**Hand-over note: frame for a 7-inch FPV quadcopter**

The customer builds first-person-view quadcopters for a large drone brand. They need a bare frame kit and fit their own motors, boards, camera and battery. They forecast 10,000 frames a year. The brand reopens prices every year, so they want the kit at €13 ex works, hardware included, with room to come down.

**What it carries**
- Four motors, up to 20 N thrust each, on M3 bolt circles of 16 to 19 mm. The shaft end below the base is 6 mm across.
- 7-inch (177.8 mm) propellers, at least 10 mm between neighbours, and clear of the frame.
- Boards on 30.5 x 30.5 mm M3 and 20 x 20 mm M2 patterns, amidships and at the tail, with 30 mm clear height.
- A camera 19 mm wide, high and deep, held by one M2 screw a side, tilted by hand from 0 to 45 degrees.
- A 0.55 kg battery strapped centrally on top. The finished craft weighs 1 kg.

**What it must do**
- Weigh 160 g bare, with hardware.
- Lie in a 300 x 250 mm tray with the propellers off.
- Let no motor lift more than 1 mm at full thrust; the flight controller suffers otherwise.
- Survive a 30 g flat landing.
- Take a 50 N sideways knock at a motor without the motor shifting.
- Let a pilot replace a broken corner in the field with hex keys, without taking out the boards.

It flies in dry weather over grass and dust, with constant motor vibration.

Before the flying frames, the customer wants sets for checking fits, wiring and their assembly line. Those sets stay on the ground.

---

**What the brief comes down to**

Coordinates: origin under the middle of the board stack, nose toward -x, z up.

- Full thrust: 20 N up at each motor.
- Battery at full thrust: 80 N x 0.55 / 1 = 44 N on its support.
- 30 g landing: 0.55 x 9.81 x 30 = 162 N on the same support.
- Knock: 50 N sideways at a motor.

**1. Rotors on a rectangle**

I place the rotors at x ±96.5, y ±111.5, a rectangle of 193 x 223 mm. The propellers clear each other by 193 - 177.8 = 15.2 mm fore and aft.

A square with the same 295 mm diagonal puts each rotor at 104.3 mm. Seen from above, the sweep then cuts about 2 mm into the front ears of the top deck. A 223 mm square clears the deck, but adds 30 mm to a length of 226 mm and no longer fits the 250 mm tray.

**2. Four separate arms in a sandwich**

A one-piece cross has no joints, but a broken corner scraps it and the boards must come off. Separate arms sit between a main plate above and a clamp plate below, with two M3 screws each.

Those screws are only 12.2 mm apart, and the motor is about 117 mm away. Alone they would carry 9.6 times any side force. So the roots butt on each other: a sole along the centre line and a toe across the middle, 35 and 3 mm long between their corner radii. A knocked arm bears on its neighbours. The arm screws run in 3.1 mm holes instead of 3.2 mm, which halves their play.

**3. Flat laminate, and which one**

Moulded nylon at about 8 GPa would let a motor lift about 5 mm. Aluminium is stiff enough, but about 145 g of this frame is laminate. At 2.8 instead of 1.55 g/cm³, that becomes 262 g.

Flying frames are therefore cut from 3K carbon fibre epoxy sheet, 55 GPa and 600 MPa in bending, with its 0 degree fibres along each piece.

The parts list is issued for the ground sets and names phenolic laminate in the same thicknesses. It proves the cutting and the fits at lower cost. **A phenolic frame must not fly:** at about 7 GPa its motors would lift more than 5 mm.

**4. Arm thickness set by stiffness**

The plates let go of the arm 109 mm from the rotor axis, where the shank is 13 mm wide. It tapers to 10 mm at the motor. In 6 mm carbon:

- Lift, with 12 mm as the effective width of the taper: 20 x 109³ / (3 x 55,000 x 216) = 0.73 mm.
- Stress: 20 x 109 / 78 = 28 MPa.

A 5 mm arm would lift 1.26 mm and fail the limit. A pointed guard reaches 27 mm past the rotor axis.

One arm shape serves all four corners, turned over at two of them. This suits the price aim and means one spare to carry.

**5. Battery deck on 35 mm standoffs**

The stack nuts take 4 mm of the height, so 30 mm standoffs would leave only 26 mm for boards. I take 35 mm, which leaves 31 mm. Eight stand in pairs at x -84.5, -35.5, 35.5 and 100.

The 2 mm deck spans 71 mm between the middle standoffs and is 26 mm wide at its waist. In a 30 g landing it sees 162 x 71 / 4 / 17.3 = 166 MPa. A 1.5 mm deck would see 295 of 600 MPa, but would sag about 3 mm instead of 1.3 mm.

The inner arm screws enter the middle standoffs from below, and their heads are the feet. The battery's landing load runs straight down these four columns.

**6. Camera between two tabbed plates**

Two 2.5 mm plates stand 19.2 mm apart, with tabs in the deck and main plate. Their shoulders are 0.1 mm taller than the standoffs, so the nose screws nip them without brackets or extra screws. Three curved slots a side take the M2 screws.

Doublers under the main plate back up the nose around the front tab slots and the narrow bridge at the tail.

**7. Boards, cables and radio**

Four M3 x 28 screws rise through the main plate, each held by a lock nut. Boards sit above the 4 mm nuts, clear of the conductive carbon. The 6 mm holes in the clamp plate pass both the key and the 5.7 mm screw heads.

Motor wires run along the arms into the open sides. The battery lead can rise through the rear deck window. An 8 mm hole at the tail takes an antenna socket, so the antenna stays outside the carbon.

**Making**

- All plates: CNC routed from flat sheet, holes first and outline last. At 10,000 sets this needs no moulds, and a changed shape costs only a new cutting path.
- Windows have corner radii of 1.2 mm or more, for a 2 mm cutter. Tab corners have 0.8 mm radius reliefs, which need a finer one.
- Bought: stepped aluminium standoffs, M3 screws, lock nuts and knurled press nuts. Blackened screws and lock nuts and zinc-plated press nuts are enough for dry weather.

**Assembly**

1. Stand the doubler and stack screws head down in a nest. Lower on both doublers, then the main plate.
2. Run down the stack nuts and the nose and tail standoffs.
3. Press four nuts into the underside of the clamp plate.
4. Stand the inner arm screws in a second nest. Add the clamp plate, the four arms and the main plate assembly.
5. Drive the outer arm screws from above, then run on the middle standoffs.
6. Stand the camera plates in their slots, lower the deck and drive its eight screws.

Screws without lock nuts get removable thread locker against vibration.

**Service**

Unstrap the battery and take out one arm's two screws; the arm then slides along the body and out. Screws in the tail bay or the accessory holes would block the arm beside them if their heads lay under the main plate. Those holes are therefore countersunk from below, 6.8 mm wide for M3 and 4.5 mm for M2, and the customer fits countersunk screws there. The heads are up to 1.86 and 1.2 mm high; the countersinks take (6.8 - 3) / 2 = 1.9 mm and (4.5 - 2) / 2 = 1.25 mm, so nothing stands out. An edge 2.6 mm from the centres of the tail bay's M3 holes would be cut open, so the plate reaches at least 4.5 mm from them.

**Check, for the carbon frame**

| Target | Verdict |
|---|---|
| Propeller gap 10 mm | Met, 15.2 mm |
| Propellers clear of frame | Met, but only 3.6 mm at the deck's front ears |
| Tray 300 x 250 mm | Met, about 268 x 226 mm |
| Mass 160 g | Missed: estimate about 182 g, to be weighed |
| Motor lift 1 mm | To be tested: 0.73 mm in the arm alone, and the clamp adds to it |
| 30 g landing | To be tested by dropping whole frames; the deck is at 166 of 600 MPa |
| 50 N knock | To be tested; estimated slip at about 90 N |
| Constant motor vibration | Not shown: an arm with its motor rings at about 107 Hz, to be compared with the motors' speed range before release; the locked screws need a vibration test |
| Corner replaced with hex keys, boards in place | Met, with countersunk screws in the tail-bay and accessory holes |
| Motor and board patterns | Met: M3 slots span the 16 to 19 mm circles, a 7 mm hole clears the 6 mm shaft end, and 30.5 mm M3 and 20 mm M2 holes are amidships and at the tail |
| Board height 30 mm | Met, 31 mm above the stack nuts |
| Camera tilt 0 to 45 degrees | Met in the middle slots: the body's half-diagonal is 13.4 mm, with 17.5 mm above and below |
| Ground sets | Met, in phenolic, not for flight |
| €13 | Not costed: carbon sheet, routing and hardware must be priced for 10,000 frames before release; served by flat sheet, one arm shape, tabbed camera plates and catalogue hardware |

Weak spots:

- The feet stand only 20 mm apart across the body, so the craft tips easily on the ground. An arm's tip, 6 mm up and about 120 mm beyond the feet, stops it at about 3 degrees. This stays open: the buyer must say whether wider feet are needed, and the model has none.
- The 6 mm arms and the doublers explain only part of the extra mass. At least 22 g must come off the main plate, clamp plate, deck and screws before release, and lift, knock, landing and price be worked out again. The model doesn't have this change yet: its parts still have the excess mass.

design.py (build123d, millimetres) builds the pieces and their assembly, and ends with product, the parts list, where each made piece names the folder of its shop programs. Its other words: bodies: what moves as one, the first standing still; joins: how the copies of a body hold; order: each copy with the way it comes from, and how far; carries: the load of its use; yearly: how many are made in a year; spec: the ratings, loads, sizes and flows of such a product; tools: tool points with their payload.

FILE: design.py
"""Inch FPV quadcopter frame. The nose points to -x; the origin lies under the middle of the controller stack."""
import math

from build123d import *


# Every plate of a frame that flies is cut from cured 3K twill sheet of 55 GPa and 600 MPa in bending, its 0 degree
# fibres along the piece. Full thrust then lifts a motor 0.7 and puts 28 MPa into its arm, which rings at 107 Hz
# and bears 425 N; a 30 g landing puts at most 166 MPa into the deck.
LAMINATE = "3K carbon fibre epoxy laminate"
STAND_IN = "phenolic laminate"

# Sheet thicknesses
ARM_T = 6
MAIN_T = 3
CLAMP_T = 3
DECK_T = 2
CAMERA_T = 2.5
NOSE_DOUBLER_T = 2.5
TAIL_DOUBLER_T = 1.5

# ISO 7380 M3 button head screws, and their holes
THREAD_D, THREAD_PITCH = 3, 0.5
HEAD_D, HEAD_H, HEAD_RIM, HEAD_TOP_D, HEAD_R = 5.7, 1.65, 0.25, 2.6, 3
SOCKET_AF, SOCKET_DEPTH, SCREW_POINT = 2, 1.1, 0.35
STACK_SCREW_L = 28
DECK_SCREW_L = 8
OUTER_SCREW_L = 14
DOUBLER_SCREW_L = 10
M3_HOLE, M2_HOLE = 3.2, 2.2
ARM_HOLE = 3.1  # close holes for the arm screws, in the arms and both plates
LEAD_IN = 0.3  # on the side from which a screw of the frame enters a hole
M3_SINK_D, M2_SINK_D = 6.8, 4.5  # 90 degree countersinks under the main plate: an arm slides out past flush screws

# ISO 4762 M3 cap screws into the middle standoffs; their heads are the frame's feet
INNER_SCREW_L, CAP_D, CAP_H, CAP_EDGE, CAP_SOCKET_AF, CAP_SOCKET_DEPTH = 18, 5.5, 3, 0.3, 2.5, 1.6

# ISO 10511 M3 lock nut
NUT_AF, NUT_HEX_H, NUT_H, NUT_COLLAR_D, NUT_CROWN = 5.5, 2.4, 4, 5.2, 0.6
# KF2-M3 broaching nut in a plain hole in the underside of the clamp plate; the screw draws it in
PRESS_NUT_D, PRESS_NUT_H, PRESS_SHANK_L, PRESS_HOLE = 5.56, 1.5, 1.53, 4.2
PRESS_GRIP = 0.08  # its knurl, 4.68 over the teeth, cuts its own grooves and is drawn as a plain tight shank

# Stepped M3 x 35 standoff, a catalogue part
STANDOFF_L, STANDOFF_D, WAIST_D = 35, 5, 4
STANDOFF_END_L, STANDOFF_CONE_L, STANDOFF_EDGE = 7, 0.5, 0.2
FULL_THREAD = 8  # a screw enters up to 6, or 7 if it is long and the sheets are thin
TAP_DRILL_DEPTH, DRILL_POINT = FULL_THREAD + 4 * THREAD_PITCH, 118  # room for the tap's lead
TAP_DRILL_D = THREAD_D - THREAD_PITCH

# Heights of the undersides; the frame stands on the heads of the inner arm screws
CLAMP_Z = CAP_H
ARM_Z = CLAMP_Z + CLAMP_T
MAIN_Z = ARM_Z + ARM_T
BAY_Z = MAIN_Z + MAIN_T
DECK_Z = BAY_Z + STANDOFF_L

# Places in plan, as (x, y) on the right side
MOTOR = (96.5, 111.5)  # rotor axes on a rectangle of 193 x 223
ARM_ANGLE = 56
OUTER_SCREW = (26.5, 18.2)
INNER_SCREW = (35.5, 10)
NOSE_SCREW = (-84.5, 15.5)
TAIL_SCREW = (100, 10)
STACK_PITCH = 30.5  # standard 30.5 x 30.5 M3 board pattern
MINI_STACK_PITCH = 20  # standard 20 x 20 M2 board pattern
TAIL_BAY_X = 65

# Tabs of the camera plates, and their slots
CAMERA_GAP = 19.2  # for a standard 19 mm micro camera
CAMERA_Y = (CAMERA_GAP + CAMERA_T) / 2
TAB_L, TAB_LEAD_IN = 6, 0.4
TAB_SHORT = 0.3  # the lower tabs end short of the nose doubler
TAB_END_PLAY, TAB_SIDE_PLAY = 0.2, 0.2  # in all; the slots' width follows the measured sheet
NIP = 0.1  # the shoulders are so much taller than the standoffs: the nose screws spring deck and main plate onto them
RELIEF_R = 0.8  # the cutter's run-out in square corners
RELIEF_X, RELIEF_Y = 0.75, 0.25  # its centre from the corner, placed so that it spares the ends of tabs and slots
DECK_TAB_X = -84
FRONT_TAB_X, REAR_TAB_X = -92, -69

# Outlines are lists of corners (x, y, radius); a symmetric one gives its side y >= 0.

# Arm: origin on the rotor axis, x outward along the shank
MOTOR_CIRCLES = (16, 19)  # standard M3 bolt circles of 22xx to 28xx motors
SHAFT_HOLE_D = 7
ROOT_FILLET = 5  # where the shank leaves the clamp
ARM_BLADE = [(-110, 6.5, ROOT_FILLET), (-15.5, 5, 10), (-8, 11.5, 1.5), (-3.5, 10.5, 2), (-1.5, 8.5, 2), (1.5, 8.5, 2),
             (3.5, 10.5, 2), (8, 11.5, 1.5), (10, 9, 2), (21, 6, 24), (28, 0, 2)]
GUARD_WINDOW = [(9, 0, 1.2), (13, 3.7, 1.5), (20, 1, 1.2)]
# The root, in plan: its sole butts on the arm beside it along y = 0, and its toe on the arm at the other end along x = 0.
# An arm that is knocked either way thus bears on its neighbours, and all eight arm screws hold it. The faces meet line
# to line; the screws' play takes up their tolerance of 0.05. With its two screws out, an arm slides out along x.
SOLE_L, TOE_W = 37, 5
ARM_ROOT = [(39, 15, ROOT_FILLET), (40, 11, 4), (39.5, 6.5, 4), (SOLE_L, 0, 1), (0, 0, 1), (0, TOE_W, 1), (20, 7.5, 6), (21.5, 20.5, 3.5)]

# Main plate
ARM_CORNER = (30, 24.5, 1.5)
NOSE_RECESS = [(-99.5, 0, 20), (-98.5, 6, 1.5), (-101, 8, 1.2)]
NOSE_EDGE = NOSE_RECESS + [(-101, 10.5, 2), (-94, 18.5, 15), (-82.5, 19, 2)]
MAIN_FRONT = [(-78.5, 15.5, 1.5), (-40.5, 17, 1.5)]
MAIN_SIDE = [(9, 16.5, 3), (13, 18.5, 3), (17.5, 19, 6), ARM_CORNER]
TAIL_BAY_STEP = [(51.5, 20.5, 2), (57, 13.5, 2)]
MAIN_REAR = [(40, 18, 1.5), *TAIL_BAY_STEP, (70, 12, 2), (80.5, 21.7, 4.5), (88.5, 13.5, 2)]
TAIL_EDGE = [(101.5, 13, 2.5), (104, 9.5, 2.5), (103, 6, 1.2), (100, 3, 6)]
NOSE_WINDOW = [(-77, 0, 1.5), (-72.5, 6, 1.5), (-64, 6, 1.5), (-59, 0, 1.5)]
TAIL_SLOT = [(54, 0, 1.2), (57.5, 3.3, 1.2), (72.5, 3.3, 1.2), (76, 0, 1.2)]
TAIL_WINDOW = [(78.5, 0, 2), (84.5, 7.5, 2), (93.5, 4.5, 2), (96, 0, 2)]
CABLE_HOLES = [(-49.5, 8), (-25.5, 11.5)]  # x, diameter
ACCESSORY_HOLE = (-56.5, 5)
STACK_SLOT_L, STACK_SLOT_W = 22, 4.5

# Clamp plate: one quarter. The key of the stack screws passes through it.
CLAMP_SIDE = [(10, 17, 1.5), (12.5, 20, 2), (19.5, 20, 4), ARM_CORNER]
CLAMP_END = [(39, 16, 4), (40.5, 12, 4), (40.5, 7, 3), (37, 3, 2)]
STACK_ACCESS_D = 6
MINI_ACCESS_D = 4

# Doublers: their outer edges are those of the main plate
NOSE_DOUBLER_BACK = [(-77.5, 14.5, 2), (-77, 11, 3), (-82.5, 0, 5)]
NOSE_DOUBLER_WINDOW = [(-94, 1.2, 1.2), (-93, 6, 4), (-85.5, 10, 1.2), (-86.5, 1.2, 1.2)]
TAIL_DOUBLER_FRONT = [(96, 4, 4), (94.5, 8, 3), (95, 13, 1)]

# Top deck
DECK_NOSE = [(-85.5, 3.5, 4), (-89.5, 7.5, 4), (-94, 9, 1), (-93.5, 12, 6), (-88, 19.5, 9), (-81.5, 20, 3), (-75.5, 15, 2)]
DECK_SIDE = [(-41, 15, 2), (-39, 16.5, 2), (-32, 16, 3), (-28.5, 13, 2), (28.5, 13, 2), (32, 16, 3), (40.5, 17, 6)]
DECK_TAIL = [(86, 11, 1.5), (91.5, 15.5, 1.5), (104.5, 12.5, 2), (107.5, 6.5, 1), (99.5, 6, 2), (95.5, 0, 2)]
DECK_FRONT_WINDOW = [(-77.5, 0, 1.5), (-73, 4.5, 1.5), (-46, 4.5, 1.5), (-41.5, 0, 1.5)]
DECK_REAR_WINDOW = [(43.5, 0, 2), (50, 9, 2), (76, 4.5, 2), (79, 0, 2)]
ANTENNA_X, ANTENNA_D, ANTENNA_SCREW_Y = 89.5, 8, 6.5

# Camera plate: its y is the height over the main plate
CAMERA_H = STANDOFF_L + NIP
CAMERA_Z = BAY_Z - NIP / 2  # the nip is drawn half into each long plate
CAMERA_TOP = STANDOFF_L + DECK_T
HORN_X = -94.5  # the horn stands ahead of the deck, flush with it
CAMERA_FRONT = [(HORN_X, CAMERA_H, 0), (HORN_X, CAMERA_TOP, 0.5), (-97, CAMERA_TOP, 1.5), (-108, 16.5, 3), (-100, 0, 0.5)]
CAMERA_BACK = [(REAR_TAB_X + TAB_L / 2, 0, 0), (REAR_TAB_X + TAB_L / 2, 9.5, 6), (-90, 13, 3.5), (-78, CAMERA_H, 0.5)]
CAMERA_NOTCH_L, CAMERA_NOTCH_H, CAMERA_NOTCH_R = 7, 2, 1
CAMERA_SLOT = (-95.5, 17.5)  # the middle one of three, for the camera's M2 screws
CAMERA_SLOT_PITCH, CAMERA_ROW_ANGLE = 5.5, 68
CAMERA_SLOT_L, CAMERA_SLOT_SAG, CAMERA_SLOT_ANGLE = 5, 0.2, -30

ON_FLOOR = (Align.CENTER, Align.CENTER, Align.MIN)
OVER, UPRIGHT = (180, 0, 0), (90, 0, 0)


def mirrored(corners):
    """A closed outline from its side y >= 0."""
    return corners + [(x, -y, r) for x, y, r in reversed(corners) if y]


def both_ends(corners):
    """Corners behind the stack, with their mirror image ahead of it."""
    return [(-x, y, r) for x, y, r in reversed(corners)] + corners


def pair(x, y):
    return [(x, -y), (x, y)]


def four(x, y):
    return pair(-x, y) + pair(x, y)


def square(pitch, x=0):
    return [(x + dx, dy) for dx, dy in four(pitch / 2, pitch / 2)]


def on_arm(x, y):
    """A place in plan, in the coordinates of the rear right arm."""
    place = Vector(x - MOTOR[0], y - MOTOR[1]).rotate(Axis.Z, -ARM_ANGLE)
    return place.X, place.Y


STANDOFFS = pair(*NOSE_SCREW) + four(*INNER_SCREW) + pair(*TAIL_SCREW)


class RoundedPolygon(BaseSketchObject):
    """A routed outline through corners (x, y, radius)."""

    def __init__(self, corners, mode=Mode.ADD):
        with BuildLine(mode=Mode.PRIVATE) as line:
            FilletPolyline([corner[:2] for corner in corners], radius=[corner[2] for corner in corners], close=True)
        face = Face(line.wire())
        super().__init__(face if face.normal_at().Z > 0 else -face, mode=mode)


class TabSlot(BaseSketchObject):
    """The slot for one tab of a camera plate, with its corners relieved."""

    def __init__(self, mode=Mode.SUBTRACT):
        length, width = TAB_L + TAB_END_PLAY, CAMERA_T + TAB_SIDE_PLAY
        with BuildSketch(mode=Mode.PRIVATE) as slot:
            Rectangle(length, width)
            with GridLocations(length - 2 * RELIEF_X, width - 2 * RELIEF_Y, 2, 2):
                Circle(RELIEF_R)
        super().__init__(slot.sketch, mode=mode)


def lead_in_holes(places, z, d=M3_HOLE, lead_in=LEAD_IN):
    """Through holes with a chamfered mouth in the face at height z; 0 is the underside."""
    with Locations([Location((x, y, z), (0, 0, 0) if z else OVER) for x, y in places]):
        CounterSinkHole(d / 2, d / 2 + lead_in, counter_sink_angle=90)


def make_arm():
    with BuildPart() as arm:
        with BuildSketch():
            # Tapered shank, motor pad and guard; the root takes the place of the shank's last corner
            RoundedPolygon(mirrored(ARM_BLADE)[:-1] + [(*on_arm(x, y), r) for x, y, r in ARM_ROOT])
            RoundedPolygon(mirrored(GUARD_WINDOW), mode=Mode.SUBTRACT)
            inner, outer = (d / 2 for d in MOTOR_CIRCLES)
            with PolarLocations((inner + outer) / 2, 4, start_angle=45):
                SlotCenterToCenter(outer - inner, M3_HOLE, mode=Mode.SUBTRACT)
        extrude(amount=ARM_T)
        Hole(SHAFT_HOLE_D / 2)
        for face in (0, ARM_T):  # it is fitted either way up
            lead_in_holes([on_arm(*OUTER_SCREW), on_arm(*INNER_SCREW)], face, ARM_HOLE)
    return arm.part


def make_main_plate():
    with BuildPart() as plate:
        with BuildSketch():
            RoundedPolygon(mirrored(NOSE_EDGE + MAIN_FRONT + both_ends(MAIN_SIDE) + MAIN_REAR + TAIL_EDGE))
            for window in (NOSE_WINDOW, TAIL_SLOT, TAIL_WINDOW):
                RoundedPolygon(mirrored(window), mode=Mode.SUBTRACT)
            SlotOverall(STACK_SLOT_L, STACK_SLOT_W, mode=Mode.SUBTRACT)
            with Locations(pair(FRONT_TAB_X, CAMERA_Y) + pair(REAR_TAB_X, CAMERA_Y)):
                TabSlot()
        extrude(amount=MAIN_T)
        for x, d in CABLE_HOLES:
            with Locations((x, 0)):
                Hole(d / 2)
        lead_in_holes(four(*OUTER_SCREW), MAIN_T, ARM_HOLE)
        lead_in_holes(four(*INNER_SCREW), 0, ARM_HOLE)
        lead_in_holes(pair(*NOSE_SCREW) + pair(*TAIL_SCREW) + square(STACK_PITCH), 0)
        lead_in_holes(square(STACK_PITCH, TAIL_BAY_X), 0, M3_HOLE, (M3_SINK_D - M3_HOLE) / 2)
        lead_in_holes(square(MINI_STACK_PITCH, TAIL_BAY_X) + pair(*ACCESSORY_HOLE), 0, M2_HOLE, (M2_SINK_D - M2_HOLE) / 2)
        with Locations(square(MINI_STACK_PITCH)):
            Hole(M2_HOLE / 2)
    return plate.part


def make_clamp_plate():
    """Drawn with its underside up, as are both doublers."""
    with BuildPart() as plate:
        with BuildSketch():
            RoundedPolygon(mirrored(both_ends(CLAMP_SIDE + CLAMP_END)))
        extrude(amount=CLAMP_T)
        lead_in_holes(four(*INNER_SCREW), CLAMP_T, ARM_HOLE)
        with Locations(four(*OUTER_SCREW)):
            Hole(PRESS_HOLE / 2)
        with Locations(square(STACK_PITCH)):
            Hole(STACK_ACCESS_D / 2)
        with Locations(square(MINI_STACK_PITCH)):
            Hole(MINI_ACCESS_D / 2)
    return plate.part


def make_top_deck():
    with BuildPart() as deck:
        with BuildSketch():
            RoundedPolygon(mirrored(DECK_NOSE + DECK_SIDE + DECK_TAIL))
            for window in (DECK_FRONT_WINDOW, DECK_REAR_WINDOW):
                RoundedPolygon(mirrored(window), mode=Mode.SUBTRACT)
            with Locations(pair(DECK_TAB_X, CAMERA_Y)):
                TabSlot()
        extrude(amount=DECK_T)
        lead_in_holes(STANDOFFS, DECK_T)
        with Locations((ANTENNA_X, 0)):
            Hole(ANTENNA_D / 2)
        with Locations(pair(ANTENNA_X, ANTENNA_SCREW_Y)):
            Hole(M2_HOLE / 2)
    return deck.part


def make_nose_doubler():
    """Origin midway between its screws."""
    x, y = NOSE_SCREW
    with BuildPart() as doubler:
        with BuildSketch(Location((-x, 0))):
            RoundedPolygon(mirrored(NOSE_EDGE + NOSE_DOUBLER_BACK))
            for side in (1, -1):
                RoundedPolygon([(u, side * v, r) for u, v, r in NOSE_DOUBLER_WINDOW], mode=Mode.SUBTRACT)
        extrude(amount=NOSE_DOUBLER_T)
        lead_in_holes(pair(0, y), NOSE_DOUBLER_T)
    return doubler.part


def make_tail_doubler():
    """Origin midway between its screws."""
    x, y = TAIL_SCREW
    with BuildPart() as doubler:
        with BuildSketch(Location((-x, 0))):
            RoundedPolygon(mirrored(TAIL_DOUBLER_FRONT + TAIL_EDGE))
        extrude(amount=TAIL_DOUBLER_T)
        lead_in_holes(pair(0, y), TAIL_DOUBLER_T)
    return doubler.part


def make_camera_plate():
    """Origin on its lower edge, under the deck tab."""
    tab_depth, flank = MAIN_T - TAB_SHORT, TAB_L / 2 + RELIEF_X
    with BuildPart() as plate:
        with BuildSketch(Location((-DECK_TAB_X, 0))) as cheek:
            RoundedPolygon(CAMERA_FRONT + CAMERA_BACK)
            # One tab into the deck and two into the main plate
            with Locations((DECK_TAB_X, CAMERA_H)):
                Rectangle(TAB_L, CAMERA_TOP - CAMERA_H, align=(Align.CENTER, Align.MIN))
            with Locations((FRONT_TAB_X, 0), (REAR_TAB_X, 0)):
                Rectangle(TAB_L, tab_depth, align=(Align.CENTER, Align.MAX))
            tips = cheek.vertices().group_by(Axis.Y)
            chamfer(tips[0] + tips[-1].sort_by(Axis.X)[-2:], TAB_LEAD_IN)
            # Reliefs let the shoulders seat
            with Locations([(DECK_TAB_X + side * flank, CAMERA_H + RELIEF_Y) for side in (-1, 1)],
                           [(FRONT_TAB_X + side * flank, -RELIEF_Y) for side in (-1, 1)],
                           (HORN_X + RELIEF_X, CAMERA_H + RELIEF_Y)):
                Circle(RELIEF_R, mode=Mode.SUBTRACT)
            with Locations((REAR_TAB_X - TAB_L / 2, 0)):
                RectangleRounded(CAMERA_NOTCH_L, 2 * CAMERA_NOTCH_H, CAMERA_NOTCH_R, align=(Align.MAX, Align.CENTER), mode=Mode.SUBTRACT)
            # Three curved slots
            with BuildLine(mode=Mode.PRIVATE) as arc:
                SagittaArc((-CAMERA_SLOT_L / 2, 0), (CAMERA_SLOT_L / 2, 0), CAMERA_SLOT_SAG)
            step = Vector(CAMERA_SLOT_PITCH, 0).rotate(Axis.Z, CAMERA_ROW_ANGLE)
            with Locations([Vector(CAMERA_SLOT) + step * k for k in (-1, 0, 1)]):
                SlotArc(arc.edge(), M2_HOLE, rotation=CAMERA_SLOT_ANGLE, mode=Mode.SUBTRACT)
        extrude(amount=CAMERA_T)
    return plate.part


def make_standoff():
    r, waist, bore, pilot = STANDOFF_D / 2, WAIST_D / 2, THREAD_D / 2, TAP_DRILL_D / 2
    point = pilot / math.tan(math.radians(DRILL_POINT / 2))
    hole = [(0, TAP_DRILL_DEPTH + point), (pilot, TAP_DRILL_DEPTH), (pilot, FULL_THREAD), (bore, FULL_THREAD), (bore, LEAD_IN), (bore + LEAD_IN, 0)]
    end = hole + [(r - STANDOFF_EDGE, 0), (r, STANDOFF_EDGE), (r, STANDOFF_END_L), (waist, STANDOFF_END_L + STANDOFF_CONE_L)]
    with BuildPart() as standoff:
        with BuildSketch(Plane.XZ):
            with BuildLine():
                Polyline(end + [(x, STANDOFF_L - z) for x, z in reversed(end)], close=True)
            make_face()
        revolve(axis=Axis.Z)
    return standoff.part


def button_screw(length):
    r, top, rim = THREAD_D / 2, (HEAD_TOP_D / 2, HEAD_H), (HEAD_D / 2, HEAD_RIM)
    with BuildPart() as screw:
        with BuildSketch(Plane.XZ):
            with BuildLine():
                Polyline(top, (0, HEAD_H), (0, -length), (r - SCREW_POINT, -length), (r, SCREW_POINT - length), (r, 0), (HEAD_D / 2, 0), rim)
                RadiusArc(top, rim, HEAD_R)
            make_face()
        revolve(axis=Axis.Z)
        with BuildSketch(Plane.XY.offset(HEAD_H)):
            RegularPolygon(SOCKET_AF / 2, 6, major_radius=False)
        extrude(amount=-SOCKET_DEPTH, mode=Mode.SUBTRACT)
    return screw.part


def make_deck_screw():
    return button_screw(DECK_SCREW_L)


def make_stack_screw():
    return button_screw(STACK_SCREW_L)


def make_outer_arm_screw():
    return button_screw(OUTER_SCREW_L)


def make_inner_arm_screw():
    with BuildPart() as screw:
        Cylinder(CAP_D / 2, CAP_H, align=ON_FLOOR)
        chamfer(screw.edges().group_by(Axis.Z)[-1], CAP_EDGE)
        with Locations((0, 0, -INNER_SCREW_L)):
            Cylinder(THREAD_D / 2, INNER_SCREW_L, align=ON_FLOOR)
        chamfer(screw.edges().group_by(Axis.Z)[0], SCREW_POINT)
        with BuildSketch(Plane.XY.offset(CAP_H)):
            RegularPolygon(CAP_SOCKET_AF / 2, 6, major_radius=False)
        extrude(amount=-CAP_SOCKET_DEPTH, mode=Mode.SUBTRACT)
    return screw.part


def make_doubler_screw():
    return button_screw(DOUBLER_SCREW_L)


def make_stack_nut():
    with BuildPart() as nut:
        with BuildSketch():
            RegularPolygon(NUT_AF / 2, 6, major_radius=False)
        extrude(amount=NUT_HEX_H)
        Cylinder(NUT_COLLAR_D / 2, NUT_H, align=ON_FLOOR)
        fillet(nut.edges().group_by(Axis.Z)[-1], NUT_CROWN)
        Hole(THREAD_D / 2)
    return nut.part


def make_press_nut():
    with BuildPart() as nut:
        Cylinder(PRESS_NUT_D / 2, PRESS_NUT_H, align=ON_FLOOR)
        with Locations((0, 0, -PRESS_SHANK_L)):
            Cylinder((PRESS_HOLE + PRESS_GRIP) / 2, PRESS_SHANK_L, align=ON_FLOOR)
        chamfer(nut.edges().group_by(Axis.Z)[0], LEAD_IN)
        Hole(THREAD_D / 2)
    return nut.part


def arm_place(x, y):
    """One arm serves all four corners: at the front right and the rear left it lies turned over."""
    heading = math.copysign(ARM_ANGLE if x > 0 else 180 - ARM_ANGLE, y)
    place = Location((x, y, ARM_Z), (0, 0, heading))
    return place if x * y > 0 else place * Location((0, 0, ARM_T), OVER)


if __name__ == "__main__":
    arm, camera_plate, standoff = make_arm(), make_camera_plate(), make_standoff()
    deck_screw, stack_screw, doubler_screw = make_deck_screw(), make_stack_screw(), make_doubler_screw()
    outer_screw, inner_screw = make_outer_arm_screw(), make_inner_arm_screw()
    stack_nut, press_nut = make_stack_nut(), make_press_nut()
    assembly = Compound(children=[
        Location((0, 0, MAIN_Z)) * make_main_plate(),  # Main plate-1
        Location((0, 0, ARM_Z), OVER) * make_clamp_plate(),  # Clamp plate-1
        *[arm_place(x, y) * arm for x, y in four(*MOTOR)],  # Arm
        Location((0, 0, DECK_Z)) * make_top_deck(),  # Top deck-1
        *[Location((DECK_TAB_X, y + CAMERA_T / 2, CAMERA_Z), UPRIGHT) * camera_plate for y in (-CAMERA_Y, CAMERA_Y)],  # Camera plate
        Location((NOSE_SCREW[0], 0, MAIN_Z), OVER) * make_nose_doubler(),  # Nose doubler-1
        Location((TAIL_SCREW[0], 0, MAIN_Z), OVER) * make_tail_doubler(),  # Tail doubler-1
        *[Location((x, y, BAY_Z)) * standoff for x, y in STANDOFFS],  # Standoff
        *[Location((x, y, DECK_Z + DECK_T)) * deck_screw for x, y in STANDOFFS],  # Deck screw
        *[Location((x, y, BAY_Z)) * outer_screw for x, y in four(*OUTER_SCREW)],  # Outer arm screw
        *[Location((x, y, CLAMP_Z), OVER) * inner_screw for x, y in four(*INNER_SCREW)],  # Inner arm screw
        *[Location((x, y, MAIN_Z - NOSE_DOUBLER_T), OVER) * doubler_screw for x, y in pair(*NOSE_SCREW)],  # Doubler screw
        *[Location((x, y, MAIN_Z - TAIL_DOUBLER_T), OVER) * doubler_screw for x, y in pair(*TAIL_SCREW)],  # Doubler screw
        *[Location((x, y, MAIN_Z), OVER) * stack_screw for x, y in square(STACK_PITCH)],  # Stack screw
        *[Location((x, y, BAY_Z)) * stack_nut for x, y in square(STACK_PITCH)],  # Stack nut
        *[Location((x, y, CLAMP_Z), OVER) * press_nut for x, y in four(*OUTER_SCREW)],  # Press nut
    ])


def copies(name, numbers):
    return [f"{name}-{n}" for n in numbers]


def plate(folder):
    return {"folder": folder, "material": STAND_IN, "finish": "#38383c plastic"}


def screw(length, standard="ISO7380"):
    return {"bought": f"{standard} M{THREAD_D}x{length}", "finish": "blackened steel"}


def tapped(start, end):
    return {"male": False, "d": THREAD_D, "pitch": THREAD_PITCH, "from": [0, 0, start], "to": [0, 0, end]}


def lower(names, travel):
    return {"put": names, "from": ABOVE, "travel": travel}


FOUR, EIGHT = range(1, 5), range(1, 9)
ABOVE, BELOW = [0, 0, 1], [0, 0, -1]
BATTERY_KG = 0.55  # a six-cell pack of 3300 mAh on the deck
FLYING_KG = 1  # the finished craft with that pack
MOTOR_THRUST = 20  # newtons, of a 2807 motor with a 7-inch propeller

# The kit is the bare frame: it has no joint, drive, board or cable. Motors, controllers, camera and battery are the buyer's.
product = {
    "name": "Inch FPV quadcopter frame",
    "yearly": 10000,
    "pieces": {
        "Main plate": plate("main_plate"),
        "Clamp plate": plate("clamp_plate"),
        "Arm": plate("arm"),
        "Top deck": plate("top_deck"),
        "Camera plate": plate("camera_plate"),
        "Nose doubler": plate("nose_doubler"),
        "Tail doubler": plate("tail_doubler"),
        "Standoff": {"bought": f"stepped round spacer M{THREAD_D} x {STANDOFF_L}, female both ends, full thread {FULL_THREAD} deep",
                     "material": "aluminium 6061-T6", "finish": "black anodised", "grams": 1.1,
                     "threads": [tapped(0, FULL_THREAD), tapped(STANDOFF_L, STANDOFF_L - FULL_THREAD)]},
        "Deck screw": screw(DECK_SCREW_L),
        "Outer arm screw": screw(OUTER_SCREW_L),
        "Inner arm screw": screw(INNER_SCREW_L, "ISO4762"),
        "Doubler screw": screw(DOUBLER_SCREW_L),
        "Stack screw": screw(STACK_SCREW_L),
        "Stack nut": {"bought": "ISO10511 M3", "finish": "blackened steel"},
        "Press nut": {"bought": "knurled broaching nut KF2-M3", "material": "steel C45", "finish": "zinc steel", "grams": 0.3,
                      "threads": [tapped(PRESS_NUT_H, -PRESS_SHANK_L)]},
    },
    "bodies": {"frame": ["Main plate-1"]},
    "joins": [[nut, "Clamp plate-1", "press"] for nut in copies("Press nut", FOUR)],
    # The outer arm screws, in steel nuts, are tightened to 0.8 N m and all others to 0.4. The stack screws have lock nuts;
    # the rest take removable thread locker, which is not listed as a join
    # The main plate and the frame are each stacked on a flat nest. It holds the screws that point up by their heads, in
    # pockets that are open below for the driver, and has a rest under each motor pad. Those screws are the pilots of
    # all that follows, so each piece stays where the gripper leaves it.
    "order": [
        {"group": "main plate", "steps": [
            {"put": copies("Doubler screw", FOUR) + copies("Stack screw", FOUR)},
            lower(["Nose doubler-1", "Tail doubler-1"], 15),
            lower(["Main plate-1"], 35),
            lower(copies("Stack nut", FOUR), 45),
            lower(copies("Standoff", (1, 2, 7, 8)), 45),
        ]},
        {"group": "clamp plate", "steps": [
            {"put": ["Clamp plate-1"]},
            {"put": copies("Press nut", FOUR), "from": BELOW, "travel": 10},
        ]},
        {"put": copies("Inner arm screw", FOUR)},
        lower(["@clamp plate"], 20),
        *[lower([name], 30) for name in copies("Arm", FOUR)],  # each onto its screw and its rest, clocked by sole and toe
        lower(["@main plate"], 25),
        lower(copies("Outer arm screw", FOUR), 70),
        lower(copies("Standoff", (3, 4, 5, 6)), 70),
        lower(copies("Camera plate", (1, 2)), 70),
        lower(["Top deck-1"], 85),
        lower(copies("Deck screw", EIGHT), 100),
    ],
    "tools": [{"on": "Top deck-1", "at": [0, 0, DECK_Z + DECK_T], "payload_kg": BATTERY_KG}],
    "carries": [{"on": ["Top deck-1"], "newtons": round(4 * MOTOR_THRUST * BATTERY_KG / FLYING_KG)}],  # the battery at full thrust
    "spec": {
        "size": [228, 267, None],
        "grams": 160,
        "mates": [["Main plate-1", f"holes {STACK_PITCH}"], ["Main plate-1", f"holes {MINI_STACK_PITCH}"],
                  *[["Arm-1", f"PCD {d}"] for d in MOTOR_CIRCLES]],
        "loads": [{"on": name, "newtons": MOTOR_THRUST, "way": ABOVE, "at": [x, y, MAIN_Z]} for name, (x, y) in zip(copies("Arm", FOUR), four(*MOTOR))],
    },
}
